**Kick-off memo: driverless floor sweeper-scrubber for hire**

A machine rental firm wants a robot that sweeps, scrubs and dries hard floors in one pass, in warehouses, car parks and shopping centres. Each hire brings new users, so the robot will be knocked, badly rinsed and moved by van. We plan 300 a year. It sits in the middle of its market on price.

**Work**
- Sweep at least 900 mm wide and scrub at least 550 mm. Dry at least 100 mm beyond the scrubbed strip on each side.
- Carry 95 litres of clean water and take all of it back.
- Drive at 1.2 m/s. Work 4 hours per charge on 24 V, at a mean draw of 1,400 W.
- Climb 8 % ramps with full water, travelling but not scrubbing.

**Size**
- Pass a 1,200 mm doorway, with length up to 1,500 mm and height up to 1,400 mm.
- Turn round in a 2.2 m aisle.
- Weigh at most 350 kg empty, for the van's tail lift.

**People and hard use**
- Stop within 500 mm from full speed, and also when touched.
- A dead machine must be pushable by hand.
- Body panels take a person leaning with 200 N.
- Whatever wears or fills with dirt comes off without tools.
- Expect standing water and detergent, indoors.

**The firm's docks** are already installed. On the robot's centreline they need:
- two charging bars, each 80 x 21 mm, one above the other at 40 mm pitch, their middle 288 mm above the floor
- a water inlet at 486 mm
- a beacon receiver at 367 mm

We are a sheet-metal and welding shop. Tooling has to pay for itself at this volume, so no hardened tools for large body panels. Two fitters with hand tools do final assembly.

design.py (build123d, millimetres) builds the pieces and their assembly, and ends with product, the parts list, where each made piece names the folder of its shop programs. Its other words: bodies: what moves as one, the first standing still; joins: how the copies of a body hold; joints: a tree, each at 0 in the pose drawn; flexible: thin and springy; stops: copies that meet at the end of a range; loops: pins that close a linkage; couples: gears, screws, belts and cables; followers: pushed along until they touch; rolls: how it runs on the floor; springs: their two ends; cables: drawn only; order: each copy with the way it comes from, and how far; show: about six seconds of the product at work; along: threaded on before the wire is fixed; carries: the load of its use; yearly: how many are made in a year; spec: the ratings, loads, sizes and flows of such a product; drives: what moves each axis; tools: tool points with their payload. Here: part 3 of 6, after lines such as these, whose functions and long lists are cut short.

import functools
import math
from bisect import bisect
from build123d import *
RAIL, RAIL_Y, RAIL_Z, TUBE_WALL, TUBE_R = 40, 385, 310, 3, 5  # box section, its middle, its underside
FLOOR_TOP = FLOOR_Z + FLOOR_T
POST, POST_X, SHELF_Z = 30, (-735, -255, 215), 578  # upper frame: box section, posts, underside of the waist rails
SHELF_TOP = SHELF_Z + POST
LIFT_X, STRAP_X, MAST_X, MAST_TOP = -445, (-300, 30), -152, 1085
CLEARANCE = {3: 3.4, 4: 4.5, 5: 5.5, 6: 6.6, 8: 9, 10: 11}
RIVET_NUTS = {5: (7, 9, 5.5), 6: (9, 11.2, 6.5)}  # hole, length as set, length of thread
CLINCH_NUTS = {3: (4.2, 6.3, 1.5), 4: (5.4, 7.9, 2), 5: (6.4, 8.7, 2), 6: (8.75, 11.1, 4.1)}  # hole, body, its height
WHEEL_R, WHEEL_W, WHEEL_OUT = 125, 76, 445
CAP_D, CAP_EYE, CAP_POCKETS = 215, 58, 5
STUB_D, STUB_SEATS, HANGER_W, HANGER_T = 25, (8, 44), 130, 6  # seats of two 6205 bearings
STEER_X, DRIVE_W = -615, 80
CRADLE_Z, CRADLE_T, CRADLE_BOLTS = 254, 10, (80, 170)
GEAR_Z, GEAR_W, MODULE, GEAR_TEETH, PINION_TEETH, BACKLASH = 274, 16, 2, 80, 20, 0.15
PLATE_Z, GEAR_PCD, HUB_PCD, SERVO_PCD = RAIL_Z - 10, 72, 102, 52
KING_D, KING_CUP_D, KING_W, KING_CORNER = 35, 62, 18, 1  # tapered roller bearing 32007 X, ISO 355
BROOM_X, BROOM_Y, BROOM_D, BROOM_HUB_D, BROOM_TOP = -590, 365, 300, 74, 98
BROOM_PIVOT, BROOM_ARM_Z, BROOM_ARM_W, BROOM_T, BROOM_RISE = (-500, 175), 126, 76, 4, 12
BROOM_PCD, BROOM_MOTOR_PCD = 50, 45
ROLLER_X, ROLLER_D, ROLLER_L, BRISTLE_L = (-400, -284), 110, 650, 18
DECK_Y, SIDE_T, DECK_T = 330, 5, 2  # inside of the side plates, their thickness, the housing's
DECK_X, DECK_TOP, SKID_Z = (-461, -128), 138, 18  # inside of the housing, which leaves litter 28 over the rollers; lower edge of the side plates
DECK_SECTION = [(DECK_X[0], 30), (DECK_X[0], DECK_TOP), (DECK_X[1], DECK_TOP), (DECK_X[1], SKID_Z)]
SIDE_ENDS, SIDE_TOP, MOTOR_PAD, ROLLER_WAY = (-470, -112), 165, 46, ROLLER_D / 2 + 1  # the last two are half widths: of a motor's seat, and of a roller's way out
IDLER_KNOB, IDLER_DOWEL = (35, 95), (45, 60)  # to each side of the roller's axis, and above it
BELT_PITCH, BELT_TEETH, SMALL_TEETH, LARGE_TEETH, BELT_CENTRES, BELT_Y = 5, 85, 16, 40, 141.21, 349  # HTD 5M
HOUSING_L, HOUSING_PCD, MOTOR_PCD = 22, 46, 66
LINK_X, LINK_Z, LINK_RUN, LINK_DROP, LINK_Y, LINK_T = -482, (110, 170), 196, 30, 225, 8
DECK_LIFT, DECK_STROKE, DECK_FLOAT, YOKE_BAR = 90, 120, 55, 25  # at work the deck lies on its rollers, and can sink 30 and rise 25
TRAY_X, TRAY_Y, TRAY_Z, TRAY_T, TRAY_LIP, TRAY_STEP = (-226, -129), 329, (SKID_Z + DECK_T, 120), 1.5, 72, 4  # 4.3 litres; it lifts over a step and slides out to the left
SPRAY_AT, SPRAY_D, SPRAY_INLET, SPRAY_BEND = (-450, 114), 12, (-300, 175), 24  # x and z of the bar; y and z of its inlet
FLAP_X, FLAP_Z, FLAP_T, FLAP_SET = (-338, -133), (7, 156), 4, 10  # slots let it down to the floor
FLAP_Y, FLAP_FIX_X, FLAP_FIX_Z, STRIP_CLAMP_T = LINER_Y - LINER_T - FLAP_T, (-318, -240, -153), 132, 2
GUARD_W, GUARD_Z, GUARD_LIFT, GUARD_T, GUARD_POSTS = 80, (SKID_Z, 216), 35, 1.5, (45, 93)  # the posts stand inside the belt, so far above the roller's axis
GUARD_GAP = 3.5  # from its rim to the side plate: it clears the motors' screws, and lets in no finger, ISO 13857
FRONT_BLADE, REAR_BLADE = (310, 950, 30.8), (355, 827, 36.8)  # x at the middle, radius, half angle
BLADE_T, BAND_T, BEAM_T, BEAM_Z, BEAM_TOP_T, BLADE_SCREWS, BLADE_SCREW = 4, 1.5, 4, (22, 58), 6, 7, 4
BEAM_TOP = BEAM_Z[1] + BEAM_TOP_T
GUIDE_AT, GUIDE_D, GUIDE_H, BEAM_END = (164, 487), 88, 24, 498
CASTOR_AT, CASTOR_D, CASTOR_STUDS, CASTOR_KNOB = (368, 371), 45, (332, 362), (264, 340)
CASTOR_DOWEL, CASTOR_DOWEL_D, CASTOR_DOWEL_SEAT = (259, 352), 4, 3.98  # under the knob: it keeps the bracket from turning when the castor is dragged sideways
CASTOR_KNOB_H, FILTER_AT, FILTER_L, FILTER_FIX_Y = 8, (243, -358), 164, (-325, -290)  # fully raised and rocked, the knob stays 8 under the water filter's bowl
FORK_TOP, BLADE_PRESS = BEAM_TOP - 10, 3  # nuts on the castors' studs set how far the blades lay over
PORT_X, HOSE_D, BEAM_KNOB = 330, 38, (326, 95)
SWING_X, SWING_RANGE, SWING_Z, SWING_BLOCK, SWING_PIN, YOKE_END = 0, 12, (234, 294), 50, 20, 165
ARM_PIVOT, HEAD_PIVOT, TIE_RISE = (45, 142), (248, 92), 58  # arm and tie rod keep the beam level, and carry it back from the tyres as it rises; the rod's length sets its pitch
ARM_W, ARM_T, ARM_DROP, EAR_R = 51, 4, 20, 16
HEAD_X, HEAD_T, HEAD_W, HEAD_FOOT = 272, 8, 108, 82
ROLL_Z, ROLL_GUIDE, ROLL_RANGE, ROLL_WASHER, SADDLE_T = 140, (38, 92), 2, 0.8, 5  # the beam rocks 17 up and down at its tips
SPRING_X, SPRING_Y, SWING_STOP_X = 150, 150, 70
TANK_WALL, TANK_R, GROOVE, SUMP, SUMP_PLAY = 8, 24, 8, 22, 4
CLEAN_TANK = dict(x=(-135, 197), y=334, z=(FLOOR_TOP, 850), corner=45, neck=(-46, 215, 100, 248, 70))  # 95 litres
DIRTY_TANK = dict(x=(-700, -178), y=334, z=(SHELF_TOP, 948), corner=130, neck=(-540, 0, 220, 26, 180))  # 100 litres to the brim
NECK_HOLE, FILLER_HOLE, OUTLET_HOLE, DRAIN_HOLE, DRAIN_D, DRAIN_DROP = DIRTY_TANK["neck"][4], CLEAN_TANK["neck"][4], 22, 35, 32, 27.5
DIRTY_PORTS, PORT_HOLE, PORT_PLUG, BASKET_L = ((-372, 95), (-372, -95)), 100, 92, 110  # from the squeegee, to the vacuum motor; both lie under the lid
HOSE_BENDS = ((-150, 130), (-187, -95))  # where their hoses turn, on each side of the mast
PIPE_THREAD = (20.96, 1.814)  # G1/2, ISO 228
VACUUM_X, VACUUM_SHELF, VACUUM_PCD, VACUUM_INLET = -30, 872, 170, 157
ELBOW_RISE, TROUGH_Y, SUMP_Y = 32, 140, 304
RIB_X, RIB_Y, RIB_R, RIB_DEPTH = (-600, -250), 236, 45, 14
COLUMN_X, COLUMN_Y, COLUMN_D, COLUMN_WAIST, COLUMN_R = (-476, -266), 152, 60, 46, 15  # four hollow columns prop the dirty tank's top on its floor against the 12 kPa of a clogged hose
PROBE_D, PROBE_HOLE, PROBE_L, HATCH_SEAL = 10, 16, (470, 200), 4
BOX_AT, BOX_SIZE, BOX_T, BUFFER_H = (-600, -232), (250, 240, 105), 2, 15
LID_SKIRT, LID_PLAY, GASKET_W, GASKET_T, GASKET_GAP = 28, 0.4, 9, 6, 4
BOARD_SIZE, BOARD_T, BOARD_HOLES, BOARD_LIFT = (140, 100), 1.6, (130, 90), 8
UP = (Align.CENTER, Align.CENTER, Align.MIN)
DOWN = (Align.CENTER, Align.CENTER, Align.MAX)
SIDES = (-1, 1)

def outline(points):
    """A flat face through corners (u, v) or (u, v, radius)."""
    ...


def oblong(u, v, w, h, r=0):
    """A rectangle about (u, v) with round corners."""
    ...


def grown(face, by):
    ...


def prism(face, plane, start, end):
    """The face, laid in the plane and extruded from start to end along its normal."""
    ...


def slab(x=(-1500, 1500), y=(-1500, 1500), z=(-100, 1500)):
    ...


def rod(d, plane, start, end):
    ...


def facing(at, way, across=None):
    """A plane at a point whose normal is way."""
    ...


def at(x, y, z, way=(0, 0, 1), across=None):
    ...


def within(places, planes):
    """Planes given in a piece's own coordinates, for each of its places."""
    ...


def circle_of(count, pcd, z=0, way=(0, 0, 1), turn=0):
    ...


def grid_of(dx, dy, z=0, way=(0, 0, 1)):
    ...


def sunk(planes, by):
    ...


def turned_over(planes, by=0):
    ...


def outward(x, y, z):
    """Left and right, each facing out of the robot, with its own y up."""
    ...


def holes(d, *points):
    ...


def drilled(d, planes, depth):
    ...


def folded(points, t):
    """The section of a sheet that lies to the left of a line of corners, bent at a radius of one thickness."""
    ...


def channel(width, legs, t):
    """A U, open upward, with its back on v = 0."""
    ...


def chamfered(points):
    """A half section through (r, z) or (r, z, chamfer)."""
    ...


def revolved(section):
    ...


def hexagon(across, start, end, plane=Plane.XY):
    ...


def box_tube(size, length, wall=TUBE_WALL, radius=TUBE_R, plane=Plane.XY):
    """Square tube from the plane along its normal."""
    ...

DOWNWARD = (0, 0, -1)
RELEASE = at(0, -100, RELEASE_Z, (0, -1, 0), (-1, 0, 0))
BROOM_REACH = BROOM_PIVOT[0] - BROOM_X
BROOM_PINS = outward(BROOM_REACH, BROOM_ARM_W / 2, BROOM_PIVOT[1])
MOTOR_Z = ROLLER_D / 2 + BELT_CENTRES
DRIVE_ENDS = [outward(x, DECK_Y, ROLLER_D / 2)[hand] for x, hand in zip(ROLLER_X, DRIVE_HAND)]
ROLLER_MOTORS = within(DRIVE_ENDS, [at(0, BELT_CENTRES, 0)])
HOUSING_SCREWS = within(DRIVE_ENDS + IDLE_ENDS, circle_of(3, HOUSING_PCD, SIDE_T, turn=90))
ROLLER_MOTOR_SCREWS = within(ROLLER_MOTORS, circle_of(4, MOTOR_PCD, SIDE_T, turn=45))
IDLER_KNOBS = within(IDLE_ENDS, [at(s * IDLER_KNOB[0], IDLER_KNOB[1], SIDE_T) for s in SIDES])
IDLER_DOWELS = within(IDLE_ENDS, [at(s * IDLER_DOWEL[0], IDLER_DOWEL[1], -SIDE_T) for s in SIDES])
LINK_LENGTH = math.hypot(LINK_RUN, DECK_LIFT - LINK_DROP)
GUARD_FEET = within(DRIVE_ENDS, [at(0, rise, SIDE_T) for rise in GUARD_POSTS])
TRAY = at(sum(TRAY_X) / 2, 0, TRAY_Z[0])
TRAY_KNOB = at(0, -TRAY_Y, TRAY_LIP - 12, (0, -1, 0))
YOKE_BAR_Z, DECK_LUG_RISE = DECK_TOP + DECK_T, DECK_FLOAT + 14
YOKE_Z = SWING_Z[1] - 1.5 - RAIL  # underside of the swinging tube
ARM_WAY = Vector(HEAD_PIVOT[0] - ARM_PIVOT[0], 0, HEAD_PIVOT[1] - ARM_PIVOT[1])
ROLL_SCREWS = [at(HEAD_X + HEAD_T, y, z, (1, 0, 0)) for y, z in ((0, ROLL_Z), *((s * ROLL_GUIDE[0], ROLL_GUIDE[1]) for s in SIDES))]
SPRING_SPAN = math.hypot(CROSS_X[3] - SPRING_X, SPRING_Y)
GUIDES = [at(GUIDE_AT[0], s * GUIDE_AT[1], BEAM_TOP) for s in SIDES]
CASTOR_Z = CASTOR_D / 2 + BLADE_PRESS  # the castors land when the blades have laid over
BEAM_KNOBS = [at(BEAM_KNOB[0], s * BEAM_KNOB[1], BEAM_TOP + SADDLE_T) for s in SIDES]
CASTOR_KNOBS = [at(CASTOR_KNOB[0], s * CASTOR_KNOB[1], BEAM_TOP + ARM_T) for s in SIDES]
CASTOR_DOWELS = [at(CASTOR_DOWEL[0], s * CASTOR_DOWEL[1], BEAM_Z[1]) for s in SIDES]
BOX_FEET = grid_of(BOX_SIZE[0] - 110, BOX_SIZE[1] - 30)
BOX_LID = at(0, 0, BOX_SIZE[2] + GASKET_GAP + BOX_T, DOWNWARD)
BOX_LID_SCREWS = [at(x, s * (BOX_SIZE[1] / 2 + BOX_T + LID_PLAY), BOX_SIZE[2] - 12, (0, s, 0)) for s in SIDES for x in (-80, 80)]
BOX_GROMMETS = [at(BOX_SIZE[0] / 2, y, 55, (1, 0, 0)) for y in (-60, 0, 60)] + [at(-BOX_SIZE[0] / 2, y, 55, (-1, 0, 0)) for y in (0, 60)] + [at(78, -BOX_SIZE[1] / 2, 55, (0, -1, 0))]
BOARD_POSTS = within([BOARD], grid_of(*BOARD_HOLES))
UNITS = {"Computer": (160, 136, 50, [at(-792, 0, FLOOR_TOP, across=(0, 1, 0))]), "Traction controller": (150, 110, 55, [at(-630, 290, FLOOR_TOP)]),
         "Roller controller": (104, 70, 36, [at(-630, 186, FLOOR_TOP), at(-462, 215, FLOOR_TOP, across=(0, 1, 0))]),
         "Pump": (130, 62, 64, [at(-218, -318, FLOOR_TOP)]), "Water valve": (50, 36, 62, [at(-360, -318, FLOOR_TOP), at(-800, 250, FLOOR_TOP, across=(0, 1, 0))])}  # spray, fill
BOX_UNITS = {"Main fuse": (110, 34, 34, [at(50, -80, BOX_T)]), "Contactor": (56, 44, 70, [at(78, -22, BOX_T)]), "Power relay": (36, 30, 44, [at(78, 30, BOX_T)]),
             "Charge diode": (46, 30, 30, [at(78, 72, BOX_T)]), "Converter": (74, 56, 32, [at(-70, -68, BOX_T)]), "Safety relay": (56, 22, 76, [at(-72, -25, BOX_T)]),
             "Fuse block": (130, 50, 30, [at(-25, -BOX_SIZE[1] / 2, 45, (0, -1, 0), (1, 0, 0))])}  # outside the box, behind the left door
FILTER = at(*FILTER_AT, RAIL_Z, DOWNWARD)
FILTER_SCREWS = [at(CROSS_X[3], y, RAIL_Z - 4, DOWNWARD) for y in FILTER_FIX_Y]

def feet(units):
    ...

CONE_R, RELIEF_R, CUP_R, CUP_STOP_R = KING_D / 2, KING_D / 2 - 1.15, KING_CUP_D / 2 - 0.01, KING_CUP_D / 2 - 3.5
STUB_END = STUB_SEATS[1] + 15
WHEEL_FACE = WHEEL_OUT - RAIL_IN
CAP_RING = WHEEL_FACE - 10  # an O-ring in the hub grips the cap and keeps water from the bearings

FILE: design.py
def make_broom_arm():
    rise, tail, foot = BROOM_PIVOT[1] - BROOM_ARM_Z, BROOM_REACH + 12, at(0, 0, BROOM_ARM_Z)
    horn = (14.8 - 12 * math.cos(math.radians(BROOM_RISE))) / math.sin(math.radians(BROOM_RISE))  # meets the hanger when the broom rides up
    with BuildPart() as arm:
        add(prism(channel(BROOM_ARM_W, 90, BROOM_T), at(0, 0, BROOM_ARM_Z, (1, 0, 0)), -34, tail))
        add(prism(outline([(-34, 0), (tail - 22, 0), (tail - 22, 30, 2), (tail, 30, 2), (tail, rise + horn), (tail - 30, rise + horn, 6), (30, 26, 20), (-34, 26, 6)]), at(0, 0, BROOM_ARM_Z, (0, -1, 0)), -50, 50), mode=Mode.INTERSECT)
        add(prism(folded([(tail - 22, 0), (tail, 0), (tail, 28)], BROOM_T), at(0, 0, BROOM_ARM_Z, (0, -1, 0)), -14, 14))
        drilled(8.2, BROOM_PINS, BROOM_T)
        drilled(32.3, [foot.offset(BROOM_T)], BROOM_T)
        drilled(CLEARANCE[5], within([foot], circle_of(4, BROOM_MOTOR_PCD, BROOM_T, turn=45)), BROOM_T)
    return arm.part


# ================================================================ scrub deck
ROLLER_HOUSING = chamfered([(13.5, -HOUSING_L), (30, -HOUSING_L, 1), (30, 0, 0.5), (16, 0, 0.5), (16, -18), (13.5, -18)])
CROSS_PIN = at(0, -18, -38, (0, 1, 0))


def roller_shaft(end):
    """z = 0 is the inside of the side plate; the groove takes a circlip, DIN 471."""
    return chamfered([(0, -58), (10, -58, 2), (10, -18, 0.3), (7.5, -18), (7.5, 0), (7.15, 0), (7.15, 1.1), (7.5, 1.1), (7.5, end, 0.8), (0, end)])


DRIVE_SHAFT, IDLER_SHAFT, KEY_SEAT = roller_shaft(37), roller_shaft(5), (24, 20, 5, 3)  # middle, length, width, depth; DIN 6885


def make_deck_housing():
    with BuildPart() as housing:
        add(prism(folded(DECK_SECTION, DECK_T), Plane.XZ, -DECK_Y, DECK_Y))
        drilled(SPRAY_D + 0.3, [at(SPRAY_AT[0], SPRAY_INLET[0], DECK_TOP + DECK_T)], DECK_T)
    return housing.part


def drain_slots():
    return [oblong(0, y, 60, 4, 2) for y in range(-270, 271, 45)]


def make_tray_shelf():
    with BuildPart() as shelf:
        with BuildSketch(Plane.XY.offset(-DECK_T)):
            add(oblong((TRAY_X[0] + DECK_X[1]) / 2 - TRAY.origin.X, 0, DECK_X[1] - TRAY_X[0], 2 * DECK_Y))
            add([grown(slot, 3) for slot in drain_slots()], mode=Mode.SUBTRACT)
        extrude(amount=DECK_T)
    return shelf.part


def side_plate_outline():
    """Its nose is a ski, which lifts the deck over a threshold."""
    return outline([(SIDE_ENDS[0], SKID_Z + 22, 8), (SIDE_ENDS[0] + 36, SKID_Z, 30), (SIDE_ENDS[1], SKID_Z, 8), (SIDE_ENDS[1], SIDE_TOP, 10), (SIDE_ENDS[0], SIDE_TOP, 10)])


def in_side(planes):
    return [(p.origin.X, p.origin.Z) for p in planes]


def side_plate(k):
    """The plate that carries the k-th roller's drive, and lets the other roller out."""
    x, other, top = ROLLER_X[k], ROLLER_X[1 - k], ROLLER_D / 2 + ROLLER_WAY
    own = lambda planes: in_side(p for p in planes if p.z_dir.dot(DRIVE_ENDS[k].z_dir) > 0)
    with BuildSketch() as plate:
        add(side_plate_outline())
        add(outline([(x - ROLLER_WAY, SIDE_TOP), (x + ROLLER_WAY, SIDE_TOP), (x + MOTOR_PAD, MOTOR_Z + MOTOR_PAD, 24), (x - MOTOR_PAD, MOTOR_Z + MOTOR_PAD, 24)]))
        add(outline([(other - ROLLER_WAY, 0), (other + ROLLER_WAY, 0), (other + ROLLER_WAY, top, ROLLER_WAY), (other - ROLLER_WAY, top, ROLLER_WAY)]), mode=Mode.SUBTRACT)
        holes(27, *own(DRIVE_ENDS))
        holes(CLEARANCE[5], *own(HOUSING_SCREWS[:6]))
        holes(5, *own(GUARD_FEET + IDLER_KNOBS))
        holes(5.98, *own(IDLER_DOWELS))
        add([oblong(*p, 30.4, 34.4, 15.2) for p in own(ROLLER_MOTORS)] + [oblong(*p, 5.5, 9.5, 2.75) for p in own(ROLLER_MOTOR_SCREWS)], mode=Mode.SUBTRACT)  # slots tension the belt
    return plate.sketch


def make_drive_side():
    """The right one: the front roller's drive, and the rear one's idler."""
    with BuildPart() as side:
        with BuildSketch():
            add(side_plate(0))
            holes(SPRAY_D + 0.3, SPRAY_AT)
        extrude(amount=SIDE_T)
    return side.part


def make_idler_side():
    """The left one: the front roller's idler, the rear one's drive, and the tray's way out."""
    with BuildPart() as side:
        with BuildSketch():
            add(side_plate(1))
            step, top = TRAY_Z[0] + TRAY_STEP, TRAY_Z[1] + TRAY_STEP + 2
            add(outline([(TRAY_X[0] - 2, step), (DECK_X[1], step), (DECK_X[1], top, 2), (TRAY_X[0] - 2, top, 2)]), mode=Mode.SUBTRACT)
        extrude(amount=SIDE_T)
    return side.part


def make_idler_plate():
    """The roller's axis is the origin; it fits either side."""
    low, top = SKID_Z + 2 - ROLLER_D / 2, SIDE_TOP - ROLLER_D / 2
    half = [(ROLLER_WAY - 24, low, 30), (ROLLER_WAY, low + 14, 8), (ROLLER_WAY, top, 10)]
    with BuildPart() as plate:
        with BuildSketch():
            add(outline(half + [(-u, v, r) for u, v, r in half[::-1]]))
            holes(27, (0, 0))
            with PolarLocations(HOUSING_PCD / 2, 3, 90):
                Circle(CLEARANCE[5] / 2, mode=Mode.SUBTRACT)
            holes(CLEARANCE[5], *[(s * IDLER_KNOB[0], IDLER_KNOB[1]) for s in SIDES])
            holes(6.3, *[(s * IDLER_DOWEL[0], IDLER_DOWEL[1]) for s in SIDES])
        extrude(amount=SIDE_T)
    return plate.part


def make_deck_horn():
    """Stands on the housing, and takes two links and the lifting bar."""
    wall, rear, top = DECK_X[0] - DECK_T, LIFT_X + YOKE_BAR / 2 + 2.5, LINK_Z[1] + 18
    with BuildPart() as horn:
        with BuildSketch():
            add(outline([(LINK_X - 18, LINK_Z[0] - 18, 10), (wall, LINK_Z[0] - 30), (wall, YOKE_BAR_Z), (rear, YOKE_BAR_Z), (rear, YOKE_BAR_Z + YOKE_BAR + 1, 3), (LINK_X + 12, top, 10), (LINK_X - 18, top, 10)]))
            holes(8.2, *[(LINK_X, z) for z in LINK_Z])
        extrude(amount=SIDE_T)
    return horn.part


def make_lifting_bar():
    return box_tube(YOKE_BAR, 2 * (LINK_Y - SIDE_T), 2, 3)


def make_deck_link():
    with BuildPart() as link:
        with BuildSketch():
            SlotCenterPoint((LINK_LENGTH / 2, 0), (0, 0), 28)
            holes(12, (0, 0), (LINK_LENGTH, 0))
        extrude(amount=LINK_T)
    return link.part


def spray_jets():
    return [at(0, y, -SPRAY_D / 2, DOWNWARD) for y in range(-270, 301, 57)]


def make_spray_bar():
    """It lies along y, and its left end turns up through the housing's roof."""
    with BuildPart() as bar:
        with BuildLine(Plane.YZ):
            FilletPolyline((DECK_Y + 12, 0), (SPRAY_INLET[0], 0), (SPRAY_INLET[0], SPRAY_INLET[1] - SPRAY_AT[1]), radius=SPRAY_BEND)
        with BuildSketch(Plane.XZ.offset(-DECK_Y - 12)):
            Circle(SPRAY_D / 2)
            Circle(SPRAY_D / 2 - 1.5, mode=Mode.SUBTRACT)
        sweep()
        drilled(1.5, spray_jets(), 3)
    return bar.part


def make_roller_housing():
    with BuildPart() as housing:
        revolved(ROLLER_HOUSING)
        drilled(5, circle_of(3, HOUSING_PCD, turn=90), HOUSING_L)
    return housing.part


def make_idler_shaft(section=IDLER_SHAFT):
    with BuildPart() as shaft:
        revolved(section)
        drilled(5.98, turned_over([CROSS_PIN]), 36)
    return shaft.part


def key_shape(low, high):
    return prism(oblong(0, KEY_SEAT[0], KEY_SEAT[2], KEY_SEAT[1], KEY_SEAT[2] / 2), Plane.YZ, low, high)


def make_drive_shaft():
    with BuildPart() as shaft:
        add(make_idler_shaft(DRIVE_SHAFT))
        add(key_shape(7.5 - KEY_SEAT[3], 10), mode=Mode.SUBTRACT)
    return shaft.part

def open_box(length, width, height, t, front=None):
    """A base with four flanges, open at the corners; the flange at -x may be lower."""
    with BuildPart() as box:
        add(prism(folded([(-length / 2, front or height), (-length / 2, 0), (length / 2, 0), (length / 2, height)], t), Plane.XZ, 2 * t + 0.3 - width / 2, width / 2 - 2 * t - 0.3))
        add(prism(channel(width, height, t), Plane.YZ, 2 * t + 0.3 - length / 2, length / 2 - 2 * t - 0.3))
    return box.part


def make_tray():
    with BuildPart() as tray:
        add(open_box(TRAY_X[1] - TRAY_X[0], 2 * TRAY_Y, TRAY_Z[1] - TRAY_Z[0], TRAY_T, TRAY_LIP))
        add([prism(slot, Plane.XY, 0, TRAY_T) for slot in drain_slots()], mode=Mode.SUBTRACT)  # the water drains back
        drilled(CLINCH_NUTS[6][0], [TRAY_KNOB], TRAY_T)
    return tray.part


def make_belt_guard():
    """A pan that shuts in a belt on all sides; the origin is the roller's axis, at the inside of the side plate."""
    out = SIDE_T + GUARD_LIFT + GUARD_T
    with BuildPart() as guard:
        with Locations(at(0, (sum(GUARD_Z) - ROLLER_D) / 2, out, DOWNWARD)):
            add(open_box(GUARD_W, GUARD_Z[1] - GUARD_Z[0], GUARD_LIFT + GUARD_T - GUARD_GAP, GUARD_T))
        drilled(CLEARANCE[5], [at(0, rise, out) for rise in GUARD_POSTS], GUARD_T)
    return guard.part


def make_flap():
    with BuildPart() as flap:
        with BuildSketch():
            add(oblong(sum(FLAP_X) / 2, sum(FLAP_Z) / 2, FLAP_X[1] - FLAP_X[0], FLAP_Z[1] - FLAP_Z[0], 8))
            with Locations(*[(x, FLAP_FIX_Z + FLAP_SET / 2) for x in FLAP_FIX_X]):
                SlotCenterToCenter(FLAP_SET, CLEARANCE[5], rotation=90, mode=Mode.SUBTRACT)
        extrude(amount=FLAP_T)
    return flap.part


def make_flap_strip():
    with BuildPart() as strip:
        with BuildSketch():
            add(oblong(sum(FLAP_X) / 2, FLAP_FIX_Z, FLAP_X[1] - FLAP_X[0] - 6, 24, 4))
            holes(CLEARANCE[5], *[(x, FLAP_FIX_Z) for x in FLAP_FIX_X])
        extrude(amount=STRIP_CLAMP_T)
    return strip.part


# ================================================================ squeegee
def layers(blade):
    """Inner radius and thickness of band, blade and wall."""
    r = blade[1]
    if blade == FRONT_BLADE:
        return {"band": (r - BAND_T, BAND_T), "blade": (r, BLADE_T), "wall": (r + BLADE_T, BEAM_T)}
    return {"band": (r, BAND_T), "blade": (r - BLADE_T, BLADE_T), "wall": (r - BLADE_T - BEAM_T, BEAM_T)}


def on_blade(blade, radius, angle, z, out=1):
    way = Vector(math.cos(math.radians(angle)), math.sin(math.radians(angle)))
    return facing(Vector(blade[0] - blade[1], 0, z) + way * radius, way * out, (0, 0, 1))


def screw_angles(blade):
    return [(blade[2] - 3.5) * (2 * k / (BLADE_SCREWS - 1) - 1) for k in range(BLADE_SCREWS)]


def notch_angles():
    return [3 * k for k in range(-9, 10, 2)]


def blade_screws(blade):
    r, out = layers(blade)["band"][0], -1 if blade == FRONT_BLADE else 1
    return [on_blade(blade, r + BAND_T * (out > 0) - 0.04 * (out < 0), a, sum(BEAM_Z) / 2, out) for a in screw_angles(blade)]


STRIP_LEVELS = {"band": (BEAM_Z[0] + 2, BEAM_Z[1] - 4), "blade": (0, BEAM_Z[1] - 1), "wall": BEAM_Z}
NOTCH_W, NOTCH_H = 6, 14


def curved_strip(blade, layer):
    (r, t), (low, high) = layers(blade)[layer], STRIP_LEVELS[layer]
    with BuildPart() as strip:
        with BuildSketch(Plane(on_blade(blade, 0, -blade[2], 0).origin, on_blade(blade, 0, -blade[2], 0).z_dir, on_blade(blade, 0, -blade[2] - 90, 0).z_dir)):
            add(oblong(r + t / 2, (low + high) / 2, t, high - low))
        revolve(axis=Axis((blade[0] - blade[1], 0, 0), (0, 0, 1)), revolution_arc=2 * blade[2])
        drilled(BLADE_SCREW if layer == "wall" else CLEARANCE[BLADE_SCREW], [on_blade(blade, r + t + 1, a, sum(BEAM_Z) / 2) for a in screw_angles(blade)], t + 2)
        if (blade, layer) == (FRONT_BLADE, "blade"):  # they let the water in
            add([prism(oblong(0, 0, 2 * NOTCH_H, NOTCH_W), on_blade(blade, r, a, 0), -1, t + 1) for a in notch_angles()], mode=Mode.SUBTRACT)
    return strip.part


def make_front_wall():
    return curved_strip(FRONT_BLADE, "wall")


def make_rear_wall():
    return curved_strip(REAR_BLADE, "wall")


def make_front_blade():
    return curved_strip(FRONT_BLADE, "blade")


def make_rear_blade():
    return curved_strip(REAR_BLADE, "blade")


def make_front_band():
    return curved_strip(FRONT_BLADE, "band")


def make_rear_band():
    return curved_strip(REAR_BLADE, "band")


def make_beam_top():
    spots = lambda planes: [(p.origin.X, p.origin.Y) for p in planes]
    with BuildPart() as top:
        with BuildSketch(Plane.XY.offset(BEAM_Z[1])):
            with Locations((REAR_BLADE[0] - REAR_BLADE[1], 0)):
                Circle(REAR_BLADE[1] + 3)
            holes(2 * (FRONT_BLADE[1] - BAND_T), (FRONT_BLADE[0] - FRONT_BLADE[1], 0))
            Rectangle(1000, 2 * BEAM_END, mode=Mode.INTERSECT)
            with Locations(*spots(GUIDES)):
                Circle(16)
            holes(8.2, *spots(GUIDES))
            holes(6, *spots(BEAM_KNOBS + CASTOR_KNOBS))
            holes(CASTOR_DOWEL_SEAT, *spots(CASTOR_DOWELS))
            holes(HOSE_D - 4, (PORT_X, 0))
        extrude(amount=BEAM_TOP_T)
    return top.part


def make_suction_port():
    with BuildPart() as port:
        with BuildSketch():
            Circle(HOSE_D / 2)
            Circle(HOSE_D / 2 - 2, mode=Mode.SUBTRACT)
        extrude(amount=45)
    return port.part


def make_castor_bracket():
    """The right one; turned over, the left."""
    with BuildPart() as bracket:
        with BuildSketch(Plane.XY.offset(-ARM_T / 2)):
            add(outline([(CASTOR_KNOB[0] - 16, CASTOR_KNOB[1] - 20, 12), (CASTOR_STUDS[1] + 14, CASTOR_AT[1] - 16, 8), (CASTOR_STUDS[1] + 14, CASTOR_AT[1] + 16, 8),
                         (CASTOR_STUDS[0] - 14, CASTOR_AT[1] + 16, 30), (CASTOR_KNOB[0] - 16, CASTOR_KNOB[1] + 14, 12)]))
            holes(CLEARANCE[6], CASTOR_KNOB)
            holes(CASTOR_DOWEL_D + 0.3, CASTOR_DOWEL)
            holes(CLEARANCE[6], *[(x, CASTOR_AT[1]) for x in CASTOR_STUDS])
        extrude(amount=ARM_T)
    return bracket.part


def make_squeegee_arm():
    """A channel from the yoke's pin, at the origin, to the head's"""
    ends, floor = (-EAR_R, ARM_WAY.length + EAR_R), -ARM_DROP - ARM_T
    with BuildPart() as arm:
        add(prism(channel(ARM_W + 2 * ARM_T, EAR_R - floor, ARM_T), at(0, 0, floor, (1, 0, 0)), *ends))
        add(prism(outline([(ends[0], floor), (ends[1], floor), (ends[1], 14, 14), (ends[0], 14, 14)]), Plane.XZ, -50, 50), mode=Mode.INTERSECT)
        drilled(10.1, [p for x in (0, ARM_WAY.length) for p in outward(x, ARM_W / 2 + ARM_T, 0)], ARM_T)
    return arm.part


def make_head_plate():
    with BuildPart() as plate:
        with BuildSketch(Plane.YZ.offset(HEAD_X)):
            top = HEAD_PIVOT[1] + TIE_RISE + EAR_R
            add(outline([(-HEAD_W / 2, HEAD_FOOT - 4, 8), (HEAD_W / 2, HEAD_FOOT - 4, 8), (HEAD_W / 2, HEAD_FOOT + 28, 12), (32, top, 4), (-32, top, 4), (-HEAD_W / 2, HEAD_FOOT + 28, 12)]))
            holes(8, *[(p.origin.Y, p.origin.Z) for p in ROLL_SCREWS])
        extrude(amount=HEAD_T)
    return plate.part


def make_head_cheek():
    """Two ears, for the arm and the tie rod; the actuator's pin goes in between them"""
    (x, low), high = HEAD_PIVOT, HEAD_PIVOT[1] + TIE_RISE
    with BuildPart() as cheek:
        with BuildSketch():
            add(outline([(HEAD_X, HEAD_FOOT), (HEAD_X, high + EAR_R), (x - EAR_R, high + EAR_R, EAR_R), (x - EAR_R, high - EAR_R, EAR_R), (x + 6, high - EAR_R, 5), (x + 6, low + EAR_R, 5),
                         (x - EAR_R, low + EAR_R, EAR_R), (x - EAR_R, low - EAR_R, EAR_R), (x + 4, low - EAR_R, 16)]))
            holes(8.2, (x, low), (x, high))
        extrude(amount=SIDE_T)
    return cheek.part


def make_beam_saddle():
    """It rocks on the head's upper screw, as far as the slots round the two lower ones allow. Its open slots let the beam pull free when it hits something"""
    face, (knob_x, knob_y), pivot = HEAD_X + HEAD_T + ROLL_WASHER, BEAM_KNOB, ROLL_SCREWS[0].origin
    neck = face + 3 * SADDLE_T
    half = [(neck, knob_y + 22, 10), (knob_x + 18, knob_y + 22, 6), (knob_x + 18, knob_y + 3.5, 2), (knob_x - 3.5, knob_y + 3.5, 3.5),
            (knob_x - 3.5, knob_y - 3.5, 3.5), (knob_x + 18, knob_y - 3.5, 2), (knob_x + 18, 28, 6), (PORT_X - 22, 28, 16)]
    with BuildPart() as saddle:
        add(prism(folded([(face, ROLL_Z + EAR_R), (face, BEAM_TOP), (neck, BEAM_TOP)], SADDLE_T), Plane.XZ, -HEAD_W / 2, HEAD_W / 2))
        add(prism(outline([(-HEAD_W / 2, 0), (HEAD_W / 2, 0), (HEAD_W / 2, HEAD_FOOT + 28, 12), (EAR_R, ROLL_Z + EAR_R, 12), (-EAR_R, ROLL_Z + EAR_R, 12), (-HEAD_W / 2, HEAD_FOOT + 28, 12)]),
                  Plane.YZ, face, neck), mode=Mode.INTERSECT)
        add(prism(outline(half + [(p[0], -p[1], *p[2:]) for p in half[::-1]]), Plane.XY, BEAM_TOP, BEAM_TOP + SADDLE_T))
        drilled(10.2, [ROLL_SCREWS[0].offset(SADDLE_T + 1)], SADDLE_T + 1)
        for guide in ROLL_SCREWS[1:]:
            reach = guide.origin - pivot
            add(prism(oblong(0, 0, 10.4, 10.4 + 2 * reach.length * math.radians(ROLL_RANGE), 5.2), facing(guide.origin, guide.z_dir, reach), 0, SADDLE_T + 1), mode=Mode.SUBTRACT)
    return saddle.part


def make_swing_block():
    with BuildPart() as block:
        Box(SWING_BLOCK, RAIL, SWING_Z[1] - SWING_Z[0] - 2.5, align=UP)
        Cylinder(SWING_PIN / 2 + 1, 200, mode=Mode.SUBTRACT)
    return block.part


def make_swing_tube():
    with BuildPart() as tube:
        add(box_tube(RAIL, YOKE_END - SWING_X - SWING_BLOCK / 2, plane=at(SWING_X + SWING_BLOCK / 2, 0, 0, (1, 0, 0))))
        drilled(RIVET_NUTS[5][0], [at(SPRING_X, 0, RAIL / 2)], TUBE_WALL)
    return tube.part


def make_swing_cheek():
    with BuildPart() as cheek:
        with BuildSketch():
            x, z = ARM_PIVOT
            add(outline([(x - EAR_R, z - EAR_R, 15), (x + EAR_R, z - EAR_R, 15), (x + 21, YOKE_Z + 26, 4), (SWING_X - 10, YOKE_Z + 26, 4), (x - 20, z + TIE_RISE + 10, 40)]))
            holes(8.2, (x, z), (x, z + TIE_RISE))
        extrude(amount=SIDE_T)
    return cheek.part


# ================================================================ tanks and electrical box
def tank_body(tank, by=0):
    """A tank less by all round; troughs stiffen its front and back."""
    (front, rear), half, (low, high) = tank["x"], tank["y"], tank["z"]
    with BuildPart() as body:
        with BuildSketch(Plane.XY.offset(low + by)):
            add(outline([(front + by, by - half, tank["corner"] - by), (rear - by, by - half, 45 - by), (rear - by, half - by, 45 - by), (front + by, half - by, tank["corner"] - by)]))
        extrude(amount=high - low - 2 * by)
        fillet(body.edges().filter_by(Plane.XY), TANK_R - by)
        for x in (front - 60 + GROOVE, rear + 60 - GROOVE):
            add([rod(120 + 2 * by, at(x, y, low), -1, high - low + 1) for y in (-TROUGH_Y, 0, TROUGH_Y)], mode=Mode.SUBTRACT)
        if tank is DIRTY_TANK:
            first, last = LIFT_X + POST / 2 + SUMP_PLAY + by, STRAP_X[0] - POST / 2 - SUMP_PLAY - by  # a sump, which keys it between two bearers
            add(prism(oblong((first + last) / 2, 0, last - first, 2 * (SUMP_Y - by), 24 - by), Plane.XY, low - SUMP + by, low + 20))
            fillet(body.edges().group_by(Axis.Z)[0], 10 - by)
            fillet(body.faces().filter_by(Plane.XY).sort_by(Axis.Z)[1].inner_wires()[0].edges(), 4 + by)
            r = RIB_R + by
            rib = Solid.revolve(outline([(RIB_X[0] - r, 0), (RIB_X[1] + r, 0), (RIB_X[1] + r, r, r - 1), (RIB_X[0] - r, r, r - 1)]), -180, Axis.X)
            with Locations(*[(0, s * RIB_Y, high + RIB_R - RIB_DEPTH) for s in SIDES]):
                add(rib, mode=Mode.SUBTRACT)
            top, mouth = (high - low) / 2, COLUMN_D / 2 + COLUMN_R
            end = [(0, top + 1), (mouth, top + 1), (mouth, top - by), (COLUMN_D / 2 + by, top - by, COLUMN_R - by)]
            column = Solid.revolve(Plane.XZ * outline([*end, (COLUMN_WAIST / 2 + by, 0), *((p[0], -p[1], *p[2:]) for p in end[::-1])]), 360, Axis.Z)
            with Locations(*[(x, s * COLUMN_Y, (low + high) / 2) for x in COLUMN_X for s in SIDES]):
                add(column, mode=Mode.SUBTRACT)
        x, y, d, h, _ = tank["neck"]
        revolve(at(x, y, high, (0, -1, 0)) * outline([(0, -20), (d / 2 + 7, -20), (d / 2 + 7, -by), (d / 2 - by, -by, 5 + by), (d / 2 - by, h - by, 10 - by), (0, h - by)]), Axis((x, y, 0), (0, 0, 1)))
    return body.part


CLEAN_BARBS = [at(-60, -260, CLEAN_TANK["z"][1]), at(135, -255, CLEAN_TANK["z"][1])]  # inlet, and vent with overflow
OUTLET = at(130, -240, FLOOR_TOP, DOWNWARD)
STOP_COCK, COCK_DROP = facing(OUTLET.offset(14).origin, DOWNWARD, FILTER.origin - OUTLET.origin), 52
DRAIN_BARB = at((LIFT_X + STRAP_X[0]) / 2, SUMP_Y - 36, SHELF_TOP - SUMP, DOWNWARD)
LEVEL_PROBES = [at(120, -200, CLEAN_TANK["z"][1]), at(-340, 285, DIRTY_TANK["z"][1])]
AIR_WAY = Vector(VACUUM_X - HOSE_BENDS[1][0], -HOSE_BENDS[1][1]).normalized()  # into the vacuum motor
FLOAT_RISE = VACUUM_SHELF + BUFFER_H + VACUUM_INLET - DIRTY_TANK["z"][1]
DIRTY_ELBOWS = [at(*port, DIRTY_TANK["z"][1], across=Vector(bend) - Vector(port)) for port, bend in zip(DIRTY_PORTS, HOSE_BENDS)]
FILLER, HATCH = (at(*tank["neck"][:2], tank["z"][1] + tank["neck"][3]) for tank in (CLEAN_TANK, DIRTY_TANK))


def make_clean_tank():
    with BuildPart() as tank:
        add(tank_body(CLEAN_TANK))
        add(tank_body(CLEAN_TANK, TANK_WALL), mode=Mode.SUBTRACT)
        drilled(FILLER_HOLE, [FILLER], TANK_WALL)
        drilled(OUTLET_HOLE, [OUTLET], TANK_WALL)
        drilled(16, CLEAN_BARBS, TANK_WALL)
        drilled(PROBE_HOLE, LEVEL_PROBES[:1], TANK_WALL)
    return tank.part


def make_dirty_tank():
    with BuildPart() as tank:
        add(tank_body(DIRTY_TANK))
        add(tank_body(DIRTY_TANK, TANK_WALL), mode=Mode.SUBTRACT)
        drilled(NECK_HOLE, [HATCH], TANK_WALL)
        drilled(PORT_HOLE, DIRTY_ELBOWS, TANK_WALL)
        drilled(DRAIN_HOLE, [DRAIN_BARB], TANK_WALL)
        drilled(PROBE_HOLE, LEVEL_PROBES[1:], TANK_WALL)
    return tank.part


def shut_box(length, width, height, t):
    """Its flanges meet corner to corner, and are welded shut there; the welds are not drawn"""
    x, y, z = length / 2 - t, width / 2 - t, (2 * t + 0.3, height)
    with BuildPart() as box:
        add(open_box(length, width, height, t))
        for s in SIDES:
            add([slab(sorted((s * x, s * (x + t))), (0.15 - y, y - 0.15), z), slab((0.15 - x, x - 0.15), sorted((s * y, s * (y + t))), z)])
    return box.part


def make_electrical_box():
    with BuildPart() as box:
        add(shut_box(*BOX_SIZE, BOX_T))
        drilled(CLEARANCE[6], sunk(BOX_FEET, -BOX_T), BOX_T)
        drilled(CLINCH_NUTS[4][0], sunk(feet(BOX_UNITS), 3) + sunk(BOX_LID_SCREWS, BOX_T + LID_PLAY), BOX_T)
        drilled(CLINCH_NUTS[3][0], sunk(BOARD_POSTS, BOARD_LIFT), BOX_T)
        drilled(40, BOX_GROMMETS, BOX_T)
    return box.part


def make_box_lid():
    with BuildPart() as lid:
        add(shut_box(*(size + 2 * (BOX_T + LID_PLAY) for size in BOX_SIZE[:2]), LID_SKIRT, BOX_T))
        drilled(CLEARANCE[4], [Plane(BOX_LID.location.inverse() * p.location) for p in BOX_LID_SCREWS], BOX_T)
    return lid.part


def make_control_board():
    with BuildPart() as board:
        with BuildSketch():
            Rectangle(*BOARD_SIZE)
            with GridLocations(*BOARD_HOLES, 2, 2):
                Circle(1.6, mode=Mode.SUBTRACT)
        extrude(amount=BOARD_T)
    return board.part


# ================================================================ standard parts
CAP_HEADS = {4: (7, 4, 3), 5: (8.5, 5, 4), 6: (10, 6, 5), 8: (13, 8, 6)}  # ISO 4762: head, its height, key
BUTTON_HEADS = {3: (5.7, 1.65, 2), 4: (7.6, 2.2, 2.5), 5: (9.5, 2.75, 3), 6: (10.5, 3.3, 4)}  # ISO 7380
NUTS = {4: (7, 3.2), 5: (8, 4.7), 6: (10, 5.2), 8: (13, 6.8), 16: (24, 8), 20: (30, 10), 22: (27, 6)}  # across flats, height
SHOULDER_SCREWS = {6: (5, 9.5, 10, 4.5), 10: (8, 13, 16, 7), 20: (16, 22, 30, 14)}  # ISO 7379: thread, its length, head, its height


@functools.cache
def make_cap_screw(d, length):
    head, height, key = CAP_HEADS[d]
    with BuildPart() as screw:
        revolved(chamfered([(0, -length), (d / 2, -length, 0.5), (d / 2, 0), (head / 2, 0), (head / 2, height, 0.4), (0, height)]))
        add(hexagon(key, height / 2, height), mode=Mode.SUBTRACT)
    return screw.part


@functools.cache
def make_button_screw(d, length):
    head, height, key = BUTTON_HEADS[d]
    with BuildPart() as screw:
        revolved([(0, -length), (d / 2, -length), (d / 2, 0), (head / 2, 0), (head / 2, height, 0.85 * height), (0, height)])
        add(hexagon(key, height / 3, height), mode=Mode.SUBTRACT)
    return screw.part


@functools.cache
def make_hex_bolt(d, length, across, height):
    with BuildPart() as bolt:
        Cylinder(d / 2, length, align=DOWN)
        add(hexagon(across, 0, height))
    return bolt.part


@functools.cache
def make_set_screw(d, length):
    with BuildPart() as screw:
        revolved(chamfered([(0, -length), (d / 2, -length, 0.6), (d / 2, 0), (0, 0)]))
        add(hexagon(d / 2, -length / 3, 0), mode=Mode.SUBTRACT)
    return screw.part


@functools.cache
def make_thumb_screw(d, length):
    """M4, DIN 464; its knurls are not drawn."""
    with BuildPart() as screw:
        revolved(chamfered([(0, -length), (d / 2, -length, 0.5), (d / 2, 0), (4, 0), (4, 6), (8, 6, 0.5), (8, 9.5, 0.5), (0, 9.5)]))
    return screw.part


@functools.cache
def make_nut(d):
    with BuildPart() as nut:
        add(hexagon(NUTS[d][0], 0, NUTS[d][1]))
        Cylinder(d / 2, 40, mode=Mode.SUBTRACT)
    return nut.part


@functools.cache
def make_lock_nut(d):
    """ISO 10511, with its nylon insert."""
    across, height = NUTS[d]
    with BuildPart() as nut:
        add([make_nut(d), make_ring(d, 0.94 * across, height + {4: 1.8, 5: 1.5, 6: 2.1}[d])])
    return nut.part


@functools.cache
def make_rivet_nut(d):
    """As set, behind z = 0. Its rim beds flush in the hole's edge, and its neck folds to a collar behind the wall; neither is drawn"""
    hole, length, thread = RIVET_NUTS[d]
    with BuildPart() as nut:
        revolved([(hole / 2, 0), (0.6 * d, 0), (0.6 * d, thread - length), (d / 2, thread - length), (d / 2, -length), (hole / 2, -length)])
    return nut.part


@functools.cache
def make_insert():
    with BuildPart() as insert:
        revolved([(2, 0), (2.5, 0), (2.5, -4), (2, -4)])
    return insert.part


def make_o_ring(bore, cord):
    with BuildPart() as ring:
        Torus((bore + cord) / 2, cord / 2)
    return ring.part


@functools.cache
def make_shoulder_screw(d, length):
    """Its shoulder seats on z = 0."""
    thread, reach, head, height = SHOULDER_SCREWS[d]
    with BuildPart() as screw:
        revolved(chamfered([(0, -reach), (thread / 2, -reach, 0.5), (thread / 2, 0), (d / 2, 0), (d / 2, length), (head / 2, length), (head / 2, length + height, 0.5), (0, length + height)]))
        add(hexagon(d / 2, length + height / 3, length + height), mode=Mode.SUBTRACT)
    return screw.part


@functools.cache
def make_ring(bore, outside, width):
    """Bearing rings, seals, spacers, washers and ring nuts, on z = 0."""
    with BuildPart() as ring:
        Cylinder(outside / 2, width, align=UP)
        Cylinder(bore / 2, width, align=UP, mode=Mode.SUBTRACT)
    return ring.part


@functools.cache
def make_pin(d, length):
    with BuildPart() as pin:
        revolved(chamfered([(0, 0), (d / 2, 0, 0.5), (d / 2, length, 0.5), (0, length)]))
    return pin.part


@functools.cache
def make_flanged_bush(bore, length, flange):
    with BuildPart() as bush:
        revolved([(bore / 2 + 0.04, 0), (flange / 2, 0), (flange / 2, 1), (bore / 2 + 1, 1), (bore / 2 + 1, length), (bore / 2 + 0.04, length)])
    return bush.part


def make_bearing_cone():
    """32007; its back is on z = 0."""
    with BuildPart() as cone:
        revolved([(CONE_R, 0, KING_CORNER), (24.5, 0), (24.5, 2), (29.5, 3), (25.2, KING_W), (CONE_R, KING_W)])
    return cone.part


def make_bearing_cup():
    with BuildPart() as cup:
        revolved([(29.26, 4), (KING_CUP_D / 2, 4), (KING_CUP_D / 2, KING_W), (25.25, KING_W)])
    return cup.part


@functools.cache
def make_circlip():
    with BuildPart() as clip:
        add(make_ring(14.3, 19, 1))
        add(slab((0, 20), (-1.6, 1.6), (0, 1)), mode=Mode.SUBTRACT)
    return clip.part


def make_key():
    return key_shape(7.5 - KEY_SEAT[3], 12.5 - KEY_SEAT[3])


@functools.cache
def make_star_knob(d, length, across, height):
    with BuildPart() as knob:
        with BuildSketch(Plane.XY.offset(height / 2)):
            Circle(across / 2)
            with PolarLocations(across * 0.56, 5):
                Circle(across / 6, mode=Mode.SUBTRACT)
        extrude(amount=height / 2)
        Cylinder(d + 1, height / 2, align=UP)
        Cylinder(d / 2, length, align=DOWN)
    return knob.part


@functools.cache
def make_wing_nut():
    with BuildPart() as nut:
        Cone(7, 6, 10, align=UP)
        with BuildSketch(Plane.XZ):
            add(outline([(-6, 2), (6, 2), (16, 12, 4), (15, 24, 4), (7, 22, 3), (4.5, 10), (-4.5, 10), (-7, 22, 3), (-15, 24, 4), (-16, 12, 4)]))
        extrude(amount=2.5, both=True)
        Cylinder(3, 60, mode=Mode.SUBTRACT)
    return nut.part


@functools.cache
def make_standoff(d, length, across, stud):
    with BuildPart() as standoff:
        add(hexagon(across, 0, length))
        Cylinder(d / 2, stud, align=DOWN)
        drilled(d, [at(0, 0, length)], min(2 * d, length - 2))
    return standoff.part


@functools.cache
def make_clinch_nut(d):
    hole, body, height = CLINCH_NUTS[d]
    with BuildPart() as nut:
        revolved([(d / 2, -0.9), (hole / 2, -0.9), (hole / 2, 0), (body / 2, 0), (body / 2, height), (d / 2, height)])
    return nut.part


@functools.cache
def make_buffer():
    with BuildPart() as buffer:
        Cylinder(10, BUFFER_H, align=UP)
        Cylinder(3, 10, align=DOWN)
        drilled(6, [at(0, 0, BUFFER_H)], 8)
    return buffer.part


@functools.cache
def make_grommet(d, t):
    """For a hole d in a sheet t. Those of the electrical box have a membrane that closes round each cable; it is not drawn"""
    r = d / 2
    with BuildPart() as grommet:
        revolved([(r - 3, 2), (1.15 * r, 2), (1.15 * r, 0), (r, 0), (r, -t), (1.1 * r, -t), (r - 1, -t - 2), (r - 3, -t - 2)])
    return grommet.part


def make_spring():
    """Its loops lie round two posts, at the origin and along x."""
    with BuildPart() as spring:
        add(rod(11, Plane.YZ, 6.5, SPRING_SPAN - 6.5) - rod(8.2, Plane.YZ, 8, SPRING_SPAN - 8))
        with Locations((1.5, 0), (SPRING_SPAN - 1.5, 0)):
            Torus(5.2, 0.7)
    return spring.part


# ================================================================ bought units
def make_drive_motor():
    """Motor, gearing, brake and encoder in the wheel's hub, between two ribbed cheeks."""
    axle = at(0, 0, WHEEL_R, (0, 1, 0))
    with BuildPart() as motor:
        revolve(at(0, 0, WHEEL_R) * outline([(0, -78), (58, -78, 6), (80, -50, 4), (80, -42), (75, -42), (75, 42), (80, 42), (80, 50, 4), (58, 78, 6), (0, 78)]), Axis((0, 0, WHEEL_R), (0, 1, 0)))
        for s in SIDES:
            add([prism(oblong(72, 0, 24, 5), Plane(axle.location * Rot(0, 0, 20 * k)), s * 56, s * 80) for k in range(18)], mode=Mode.SUBTRACT)
            add(prism(outline([(-55, CRADLE_Z), (-55, WHEEL_R + 30, 20), (-30, WHEEL_R - 10, 20), (30, WHEEL_R - 10, 20), (55, WHEEL_R + 30, 20), (55, CRADLE_Z)]), Plane.XZ, s * 66, s * 100))
        drilled(10, grid_of(*CRADLE_BOLTS, CRADLE_Z), 22)
        drilled(8.1, [RELEASE], 16)
    return motor.part


def make_brake_lever():
    """Lifted over its centre, it holds the brake off, so that the dead machine can be pushed"""
    with BuildPart() as lever:
        add([rod(8, Plane.XY, -15, 0), rod(18, Plane.XY, 0, 10), prism(oblong(32, 0, 64, 12, 6), Plane.XY, 5, 10)])
    return lever.part


def make_brake_switch():
    """On the wheel drive's cheek. Only with the lever down on its plunger is the stop circuit closed"""
    with BuildPart() as switch:
        add([prism(oblong(26, 15, 28, 12, 2), Plane.XY, 0, 14), rod(4, at(32, 0, 7.5, (0, 1, 0)), 6, 9)])
    return switch.part


def make_drive_wheel():
    half = DRIVE_W / 2
    with BuildPart() as wheel:
        revolved([(75.2, -half + 4), (96, -half + 4), (98, -half), (WHEEL_R, -half, 9), (WHEEL_R, half, 9), (98, half), (96, half - 4), (75.2, half - 4)])
    return wheel.part


@functools.cache
def make_wheel_centre():
    inner, first, last = WHEEL_FACE - WHEEL_W, STUB_SEATS[0] + 15, STUB_SEATS[1]
    with BuildPart() as centre:
        revolved([(25.99, inner + 2), (40, inner + 2), (44, 30), (102, 30), (106, inner), (WHEEL_R - 7, inner), (WHEEL_R - 7, WHEEL_FACE), (CAP_D / 2 + 0.5, WHEEL_FACE), (CAP_D / 2 + 0.5, WHEEL_FACE - 6),
                  (104, WHEEL_FACE - 6), (102, 42), (44, 42), (40, WHEEL_FACE - 6), (31.55, WHEEL_FACE - 6), (31.53, CAP_RING + 1.35), (33.15, CAP_RING + 1.35), (33.15, CAP_RING - 1.35), (31.49, CAP_RING - 1.35),
                  (31.4, STUB_END + 2), (25.99, STUB_END + 2), (25.99, last), (23, last), (23, first), (25.99, first)])
    return centre.part


@functools.cache
def make_wheel_tread():
    with BuildPart() as tread:
        revolved([(WHEEL_R - 7, WHEEL_FACE - WHEEL_W), (WHEEL_R, WHEEL_FACE - WHEEL_W, 5), (WHEEL_R, WHEEL_FACE, 5), (WHEEL_R - 7, WHEEL_FACE)])
    return tread.part


def make_cap_plug():
    with BuildPart() as plug:
        revolved([(0, 2.5), (CAP_EYE / 2 - 3, 2.5), (CAP_EYE / 2, 1.5), (CAP_EYE / 2, 0), (CAP_EYE / 2 - 4, 0), (CAP_EYE / 2 - 4, -3.1), (CAP_EYE / 2 - 3.5, -3.1), (CAP_EYE / 2 - 4.4, -7), (CAP_EYE / 2 - 5.5, -7), (CAP_EYE / 2 - 5.5, 0.5), (0, 0.5)])
    return plug.part


def gear_motor(d, length, pilot, shaft, pcd):
    """A round motor behind z = 0, with its pilot, its shaft's bore and four tapped holes."""
    with BuildPart() as motor:
        revolved(chamfered([(shaft / 2 + 0.05, 3), (pilot / 2, 3, 0.5), (pilot / 2, 0), (d / 2, 0, 1), (d / 2, -0.4 * length), (d / 2 - 1.5, -0.4 * length), (d / 2 - 1.5, -length, 3), (0, -length), (0, -20), (shaft / 2 + 0.05, -20)]))
        drilled(5, circle_of(4, pcd, turn=45), 12)
    return motor.part


def flatted_shaft(d, length):
    with BuildPart() as shaft:
        add(rod(d, Plane.XY, -19.9, length))
        add(slab((d / 2 - 1, d), (-d, d), (8, length)), mode=Mode.SUBTRACT)
    return shaft.part


def make_steering_servo():
    with BuildPart() as servo:
        add(gear_motor(64, 85, 40, 14, SERVO_PCD))
        add(prism(oblong(0, 0, 60, 60, 8), Plane.XY, -185, -85))
    return servo.part


def make_steering_servo_shaft():
    with BuildPart() as shaft:
        add(rod(14, Plane.XY, -19.9, RAIL_Z - GEAR_Z))
        add(slab((4, 9), (-2.5, 2.5), (10, RAIL_Z - GEAR_Z - 2)))
    return shaft.part


def make_broom_motor():
    return gear_motor(60, 140, 32, 12, BROOM_MOTOR_PCD)


def make_broom_motor_shaft():
    return flatted_shaft(12, BROOM_ARM_Z + BROOM_T - BROOM_TOP)


def make_roller_motor():
    return gear_motor(80, 135, 30, 10, MOTOR_PCD)


def make_roller_motor_shaft():
    return flatted_shaft(10, 37)


def make_broom_disc():
    with BuildPart() as disc:
        revolved([(0, BROOM_TOP), (BROOM_HUB_D / 2 - 2, BROOM_TOP), (BROOM_HUB_D / 2 - 2, BROOM_TOP - 12), (0, BROOM_TOP - 12)])
        drilled(CLEARANCE[5], circle_of(3, BROOM_PCD, BROOM_TOP, turn=60), 12)
    return disc.part


def make_bristles():
    r, root, tufts = BROOM_D / 2, BROOM_HUB_D / 2 - 2, 120
    with BuildPart() as bristles:
        revolved([(root, BROOM_TOP - 3), (r, 0.3), (r - 2, 0.3), (root, BROOM_TOP - 4.6)])
        gaps = [outline([(root + 10 + 16 * (k * 3 % 4), 0), (r + 2, -0.8 - k * 2 % 5 / 4), (r + 2, 0.8 + k * 2 % 5 / 4)]).rotate(Axis.Z, k * 360 / tufts) for k in range(tufts)]
        add([prism(gap, Plane.XY, -1, BROOM_TOP) for gap in gaps], mode=Mode.SUBTRACT)
    return bristles.part


@functools.cache
def make_roller():
    """Eight rows of bristles on a core; each end has a socket for a shaft and its cross pin."""
    half = ROLLER_L / 2
    with BuildPart() as roller:
        with BuildSketch():
            Circle(ROLLER_D / 2 - 0.3)
            with PolarLocations(ROLLER_D / 2, 8, 22.5):
                Circle(BRISTLE_L, mode=Mode.SUBTRACT)
        extrude(amount=half, both=True)
        for end in (at(0, 0, half), at(0, 0, -half, DOWNWARD)):
            drilled(64, [end], 18)
            drilled(20.2, [end], 51)
            add(prism(oblong(0, 0, 6.2, 40), end, -38, 0), mode=Mode.SUBTRACT)
    return roller.part


def belt_radius(teeth):
    return teeth * BELT_PITCH / (2 * math.pi)


@functools.cache
def make_pulley(teeth, bore, hub):
    """HTD 5M; its teeth are centred on z = 0, its hub stands toward +z."""
    r = belt_radius(teeth) - 0.57
    with BuildPart() as pulley:
        with BuildSketch():
            Circle(r)
            with PolarLocations(r - 0.5, teeth):
                SlotOverall(3.4, 3.3, mode=Mode.SUBTRACT)
        extrude(amount=8.5, both=True)
        add([rod(2 * r + 5, Plane.XY, -10, -8.5), rod(2 * r + 5, Plane.XY, 8.5, 10), rod(hub, Plane.XY, 10, 18)])
        Cylinder(bore / 2, 60, mode=Mode.SUBTRACT)
        drilled(4, [at(hub / 2, 0, 14, (1, 0, 0))], hub / 2)
        if teeth == LARGE_TEETH:
            add(slab((0, bore / 2 + 2.3), (-2.5, 2.5), (-20, 20)), mode=Mode.SUBTRACT)
    return pulley.part


@functools.cache
def make_belt():
    """Its back and cords; the large pulley is at the origin, the small one along y."""
    def loop(by):
        large, small = belt_radius(LARGE_TEETH) + by, belt_radius(SMALL_TEETH) + by
        sine = (large - small) / BELT_CENTRES
        spot = lambda r, y, side: Vector(side * r * math.sqrt(1 - sine * sine), y + r * sine)
        a, b, c, d = spot(large, 0, -1), spot(large, 0, 1), spot(small, BELT_CENTRES, 1), spot(small, BELT_CENTRES, -1)
        return Wire([Edge.make_three_point_arc(a, (0, -large), b), Edge.make_line(b, c), Edge.make_three_point_arc(c, (0, BELT_CENTRES + small), d), Edge.make_line(d, a)])
    with BuildPart() as belt:
        extrude(Face(loop(1.17), [loop(-0.56)]), amount=7.5, both=True)
    return belt.part


def make_actuator(stroke, turn):
    """Its rear eye is the origin and the rod runs along z; turn is where the motor lies."""
    side = Plane(Rot(0, 0, turn))
    with BuildPart() as case:
        add(prism(outline([(-10, -10, 10), (10, -10, 10), (10, 15), (-10, 15)]), Plane.XZ, -10, 10))
        add([prism(oblong(19, 0, 82, 44, 22), side, 15, 45), rod(33, side, 45, stroke + 83), prism(oblong(38, 0, 38, 38, 19), side, 45, 103)])
        add([rod(20.2, Plane.XY, 46, 400), rod(6.4, Plane.XZ, -10, 10)], mode=Mode.SUBTRACT)
    return case.part


def make_actuator_rod(stroke, eyes, slot):
    span = (eyes[1] - eyes[0]).length
    with BuildPart() as ram:
        add(rod(20, Plane.XY, span - stroke - 57, span + 9))
        add(prism(oblong(0, span - slot / 2, 6.4, 6.4 + slot, 3.2), Plane.XZ, -11, 11), mode=Mode.SUBTRACT)
    return ram.part


def make_tie_rod():
    """Two rod ends, at the origin and along x, in a turnbuckle with its lock nuts."""
    span = ARM_WAY.length
    with BuildPart() as tie:
        add([rod(28, at(x, 0, 0), -4.5, 4.5) for x in (0, span)] + [rod(8.8, Plane.YZ, 10, span - 10)])
        add([hexagon(14, start, end, Plane.YZ) for start, end in ((42, 47), (48, span - 48), (span - 47, span - 42))])
        drilled(10.04, [at(x, 0, 4.5) for x in (0, span)], 9)
    return tie.part


@functools.cache
def make_guide_roller():
    with BuildPart() as roller:
        revolved([(5.1, 0.1), (14, 0.1), (14, 2), (GUIDE_D / 2, 2, 3), (GUIDE_D / 2, GUIDE_H, 3), (GUIDE_D / 2 - 8, GUIDE_H), (GUIDE_D / 2 - 9, GUIDE_H - 3), (15, GUIDE_H - 3), (14, GUIDE_H + 0.5), (5.1, GUIDE_H + 0.5)])
    return roller.part

@functools.cache
def make_castor_fork():
    first, last = (x - CASTOR_AT[0] for x in CASTOR_STUDS)
    with BuildPart() as fork:
        add(prism(folded([(13, 10), (13, FORK_TOP), (-13, FORK_TOP), (-13, 10)], 2), Plane.YZ, first - 10, 12))
        add(prism(outline([(first - 10, FORK_TOP), (first - 10, FORK_TOP - 7), (first + 12, FORK_TOP - 10), (-8, CASTOR_Z - 8, 7), (10, CASTOR_Z - 8, 7), (4, FORK_TOP)]), Plane.XZ, -20, 20), mode=Mode.INTERSECT)
        add([rod(6, at(x, 0, FORK_TOP), -1, 28) for x in (first, last)] + [rod(6, at(0, 0, CASTOR_Z, (0, 1, 0)), -15, 15)])
    return fork.part


@functools.cache
def make_castor_wheel():
    with BuildPart() as wheel:
        revolved([(3.1, -10.7), (7, -10.7), (8, -7), (15, -7), (16, -9), (CASTOR_D / 2, -9, 4), (CASTOR_D / 2, 9, 4), (16, 9), (15, 7), (8, 7), (7, 10.7), (3.1, 10.7)])
    return wheel.part


@functools.cache
def make_unit(name):
    """A housed unit on a foot plate, with ribs if it is wide."""
    length, width, height, _ = {**UNITS, **BOX_UNITS}[name]
    with BuildPart() as unit:
        add([prism(oblong(0, 0, length + 26, min(width, 40), 4), Plane.XY, 0, 3), prism(oblong(0, 0, length, width, 3), Plane.XY, 0, height)])
        if name == "Pump":
            add(prism(oblong(0, height / 2, width, height, width / 2 - 1), Plane.YZ, -length / 2 + 40, length / 2) + slab((-200, -length / 2 + 40), z=(0, 200)) + slab(z=(0, 12)), mode=Mode.INTERSECT)
        elif width > 50:
            add([slab((-length, length), (y - 2, y + 2), (height - 8, height)) for y in range(12 - width // 2, width // 2 - 8, 9)], mode=Mode.SUBTRACT)
        drilled(CLEARANCE[5 if name in UNITS else 4], [at(s * (length / 2 + 7), 0, 3) for s in SIDES], 3)
    return unit.part


def make_water_filter():
    """It hangs from its bracket, with z pointing down; the bowl's foot is fluted for the hand."""
    near, far = (FILTER.to_local_coords(p.origin) for p in FILTER_SCREWS)
    with BuildPart() as unit:
        add(prism(outline([(far.X - 11, far.Y - 11, 6), (far.X + 11, far.Y - 11, 6), (25, -18, 10), (25, 25, 24), (near.X - 11, 25, 24)]), Plane.XY, 0, 4))
        drilled(CLEARANCE[6], [at(*near), at(*far)], 4)
        revolved([(0, 4), (24, 4), (24, 44), (21, 46), (21, FILTER_L - 30), (27, FILTER_L - 28), (27, FILTER_L, 6), (0, FILTER_L)])
        drilled(5, circle_of(12, 56, FILTER_L), 26)
    return unit.part


def make_outlet_boss():
    with BuildPart() as boss:
        bore, hole = PIPE_THREAD[0] / 2, OUTLET_HOLE / 2 - 0.1
        revolved([(7, -TANK_WALL), (hole, -TANK_WALL), (hole, 0), (18, 0), (18, 4), (15, 4), (15, 14), (bore, 14), (bore, 1), (7, 1)])
    return boss.part


def make_stop_cock():
    """An angle cock, with z pointing down. It shuts off the filter; opened with the bowl off, it drains the tank."""
    outlet = at(0, 0, COCK_DROP, (1, 0, 0))
    with BuildPart() as cock:
        add([rod(PIPE_THREAD[0], Plane.XY, -12, 0), hexagon(24, 0, 8), rod(24, Plane.XY, 8, COCK_DROP + 16), rod(13, outlet, 0, 40)])
        add([rod(12, Plane.XY, -12, COCK_DROP + 5), rod(10, outlet, 0, 40), rod(7.1, Plane.XY, COCK_DROP + 8, COCK_DROP + 16)], mode=Mode.SUBTRACT)
    return cock.part


def make_stop_cock_lever():
    with BuildPart() as lever:
        add([rod(7, Plane.XY, COCK_DROP + 9, COCK_DROP + 16), prism(oblong(14, 0, 44, 14, 7), Plane.XY, COCK_DROP + 16, COCK_DROP + 24)])
    return lever.part
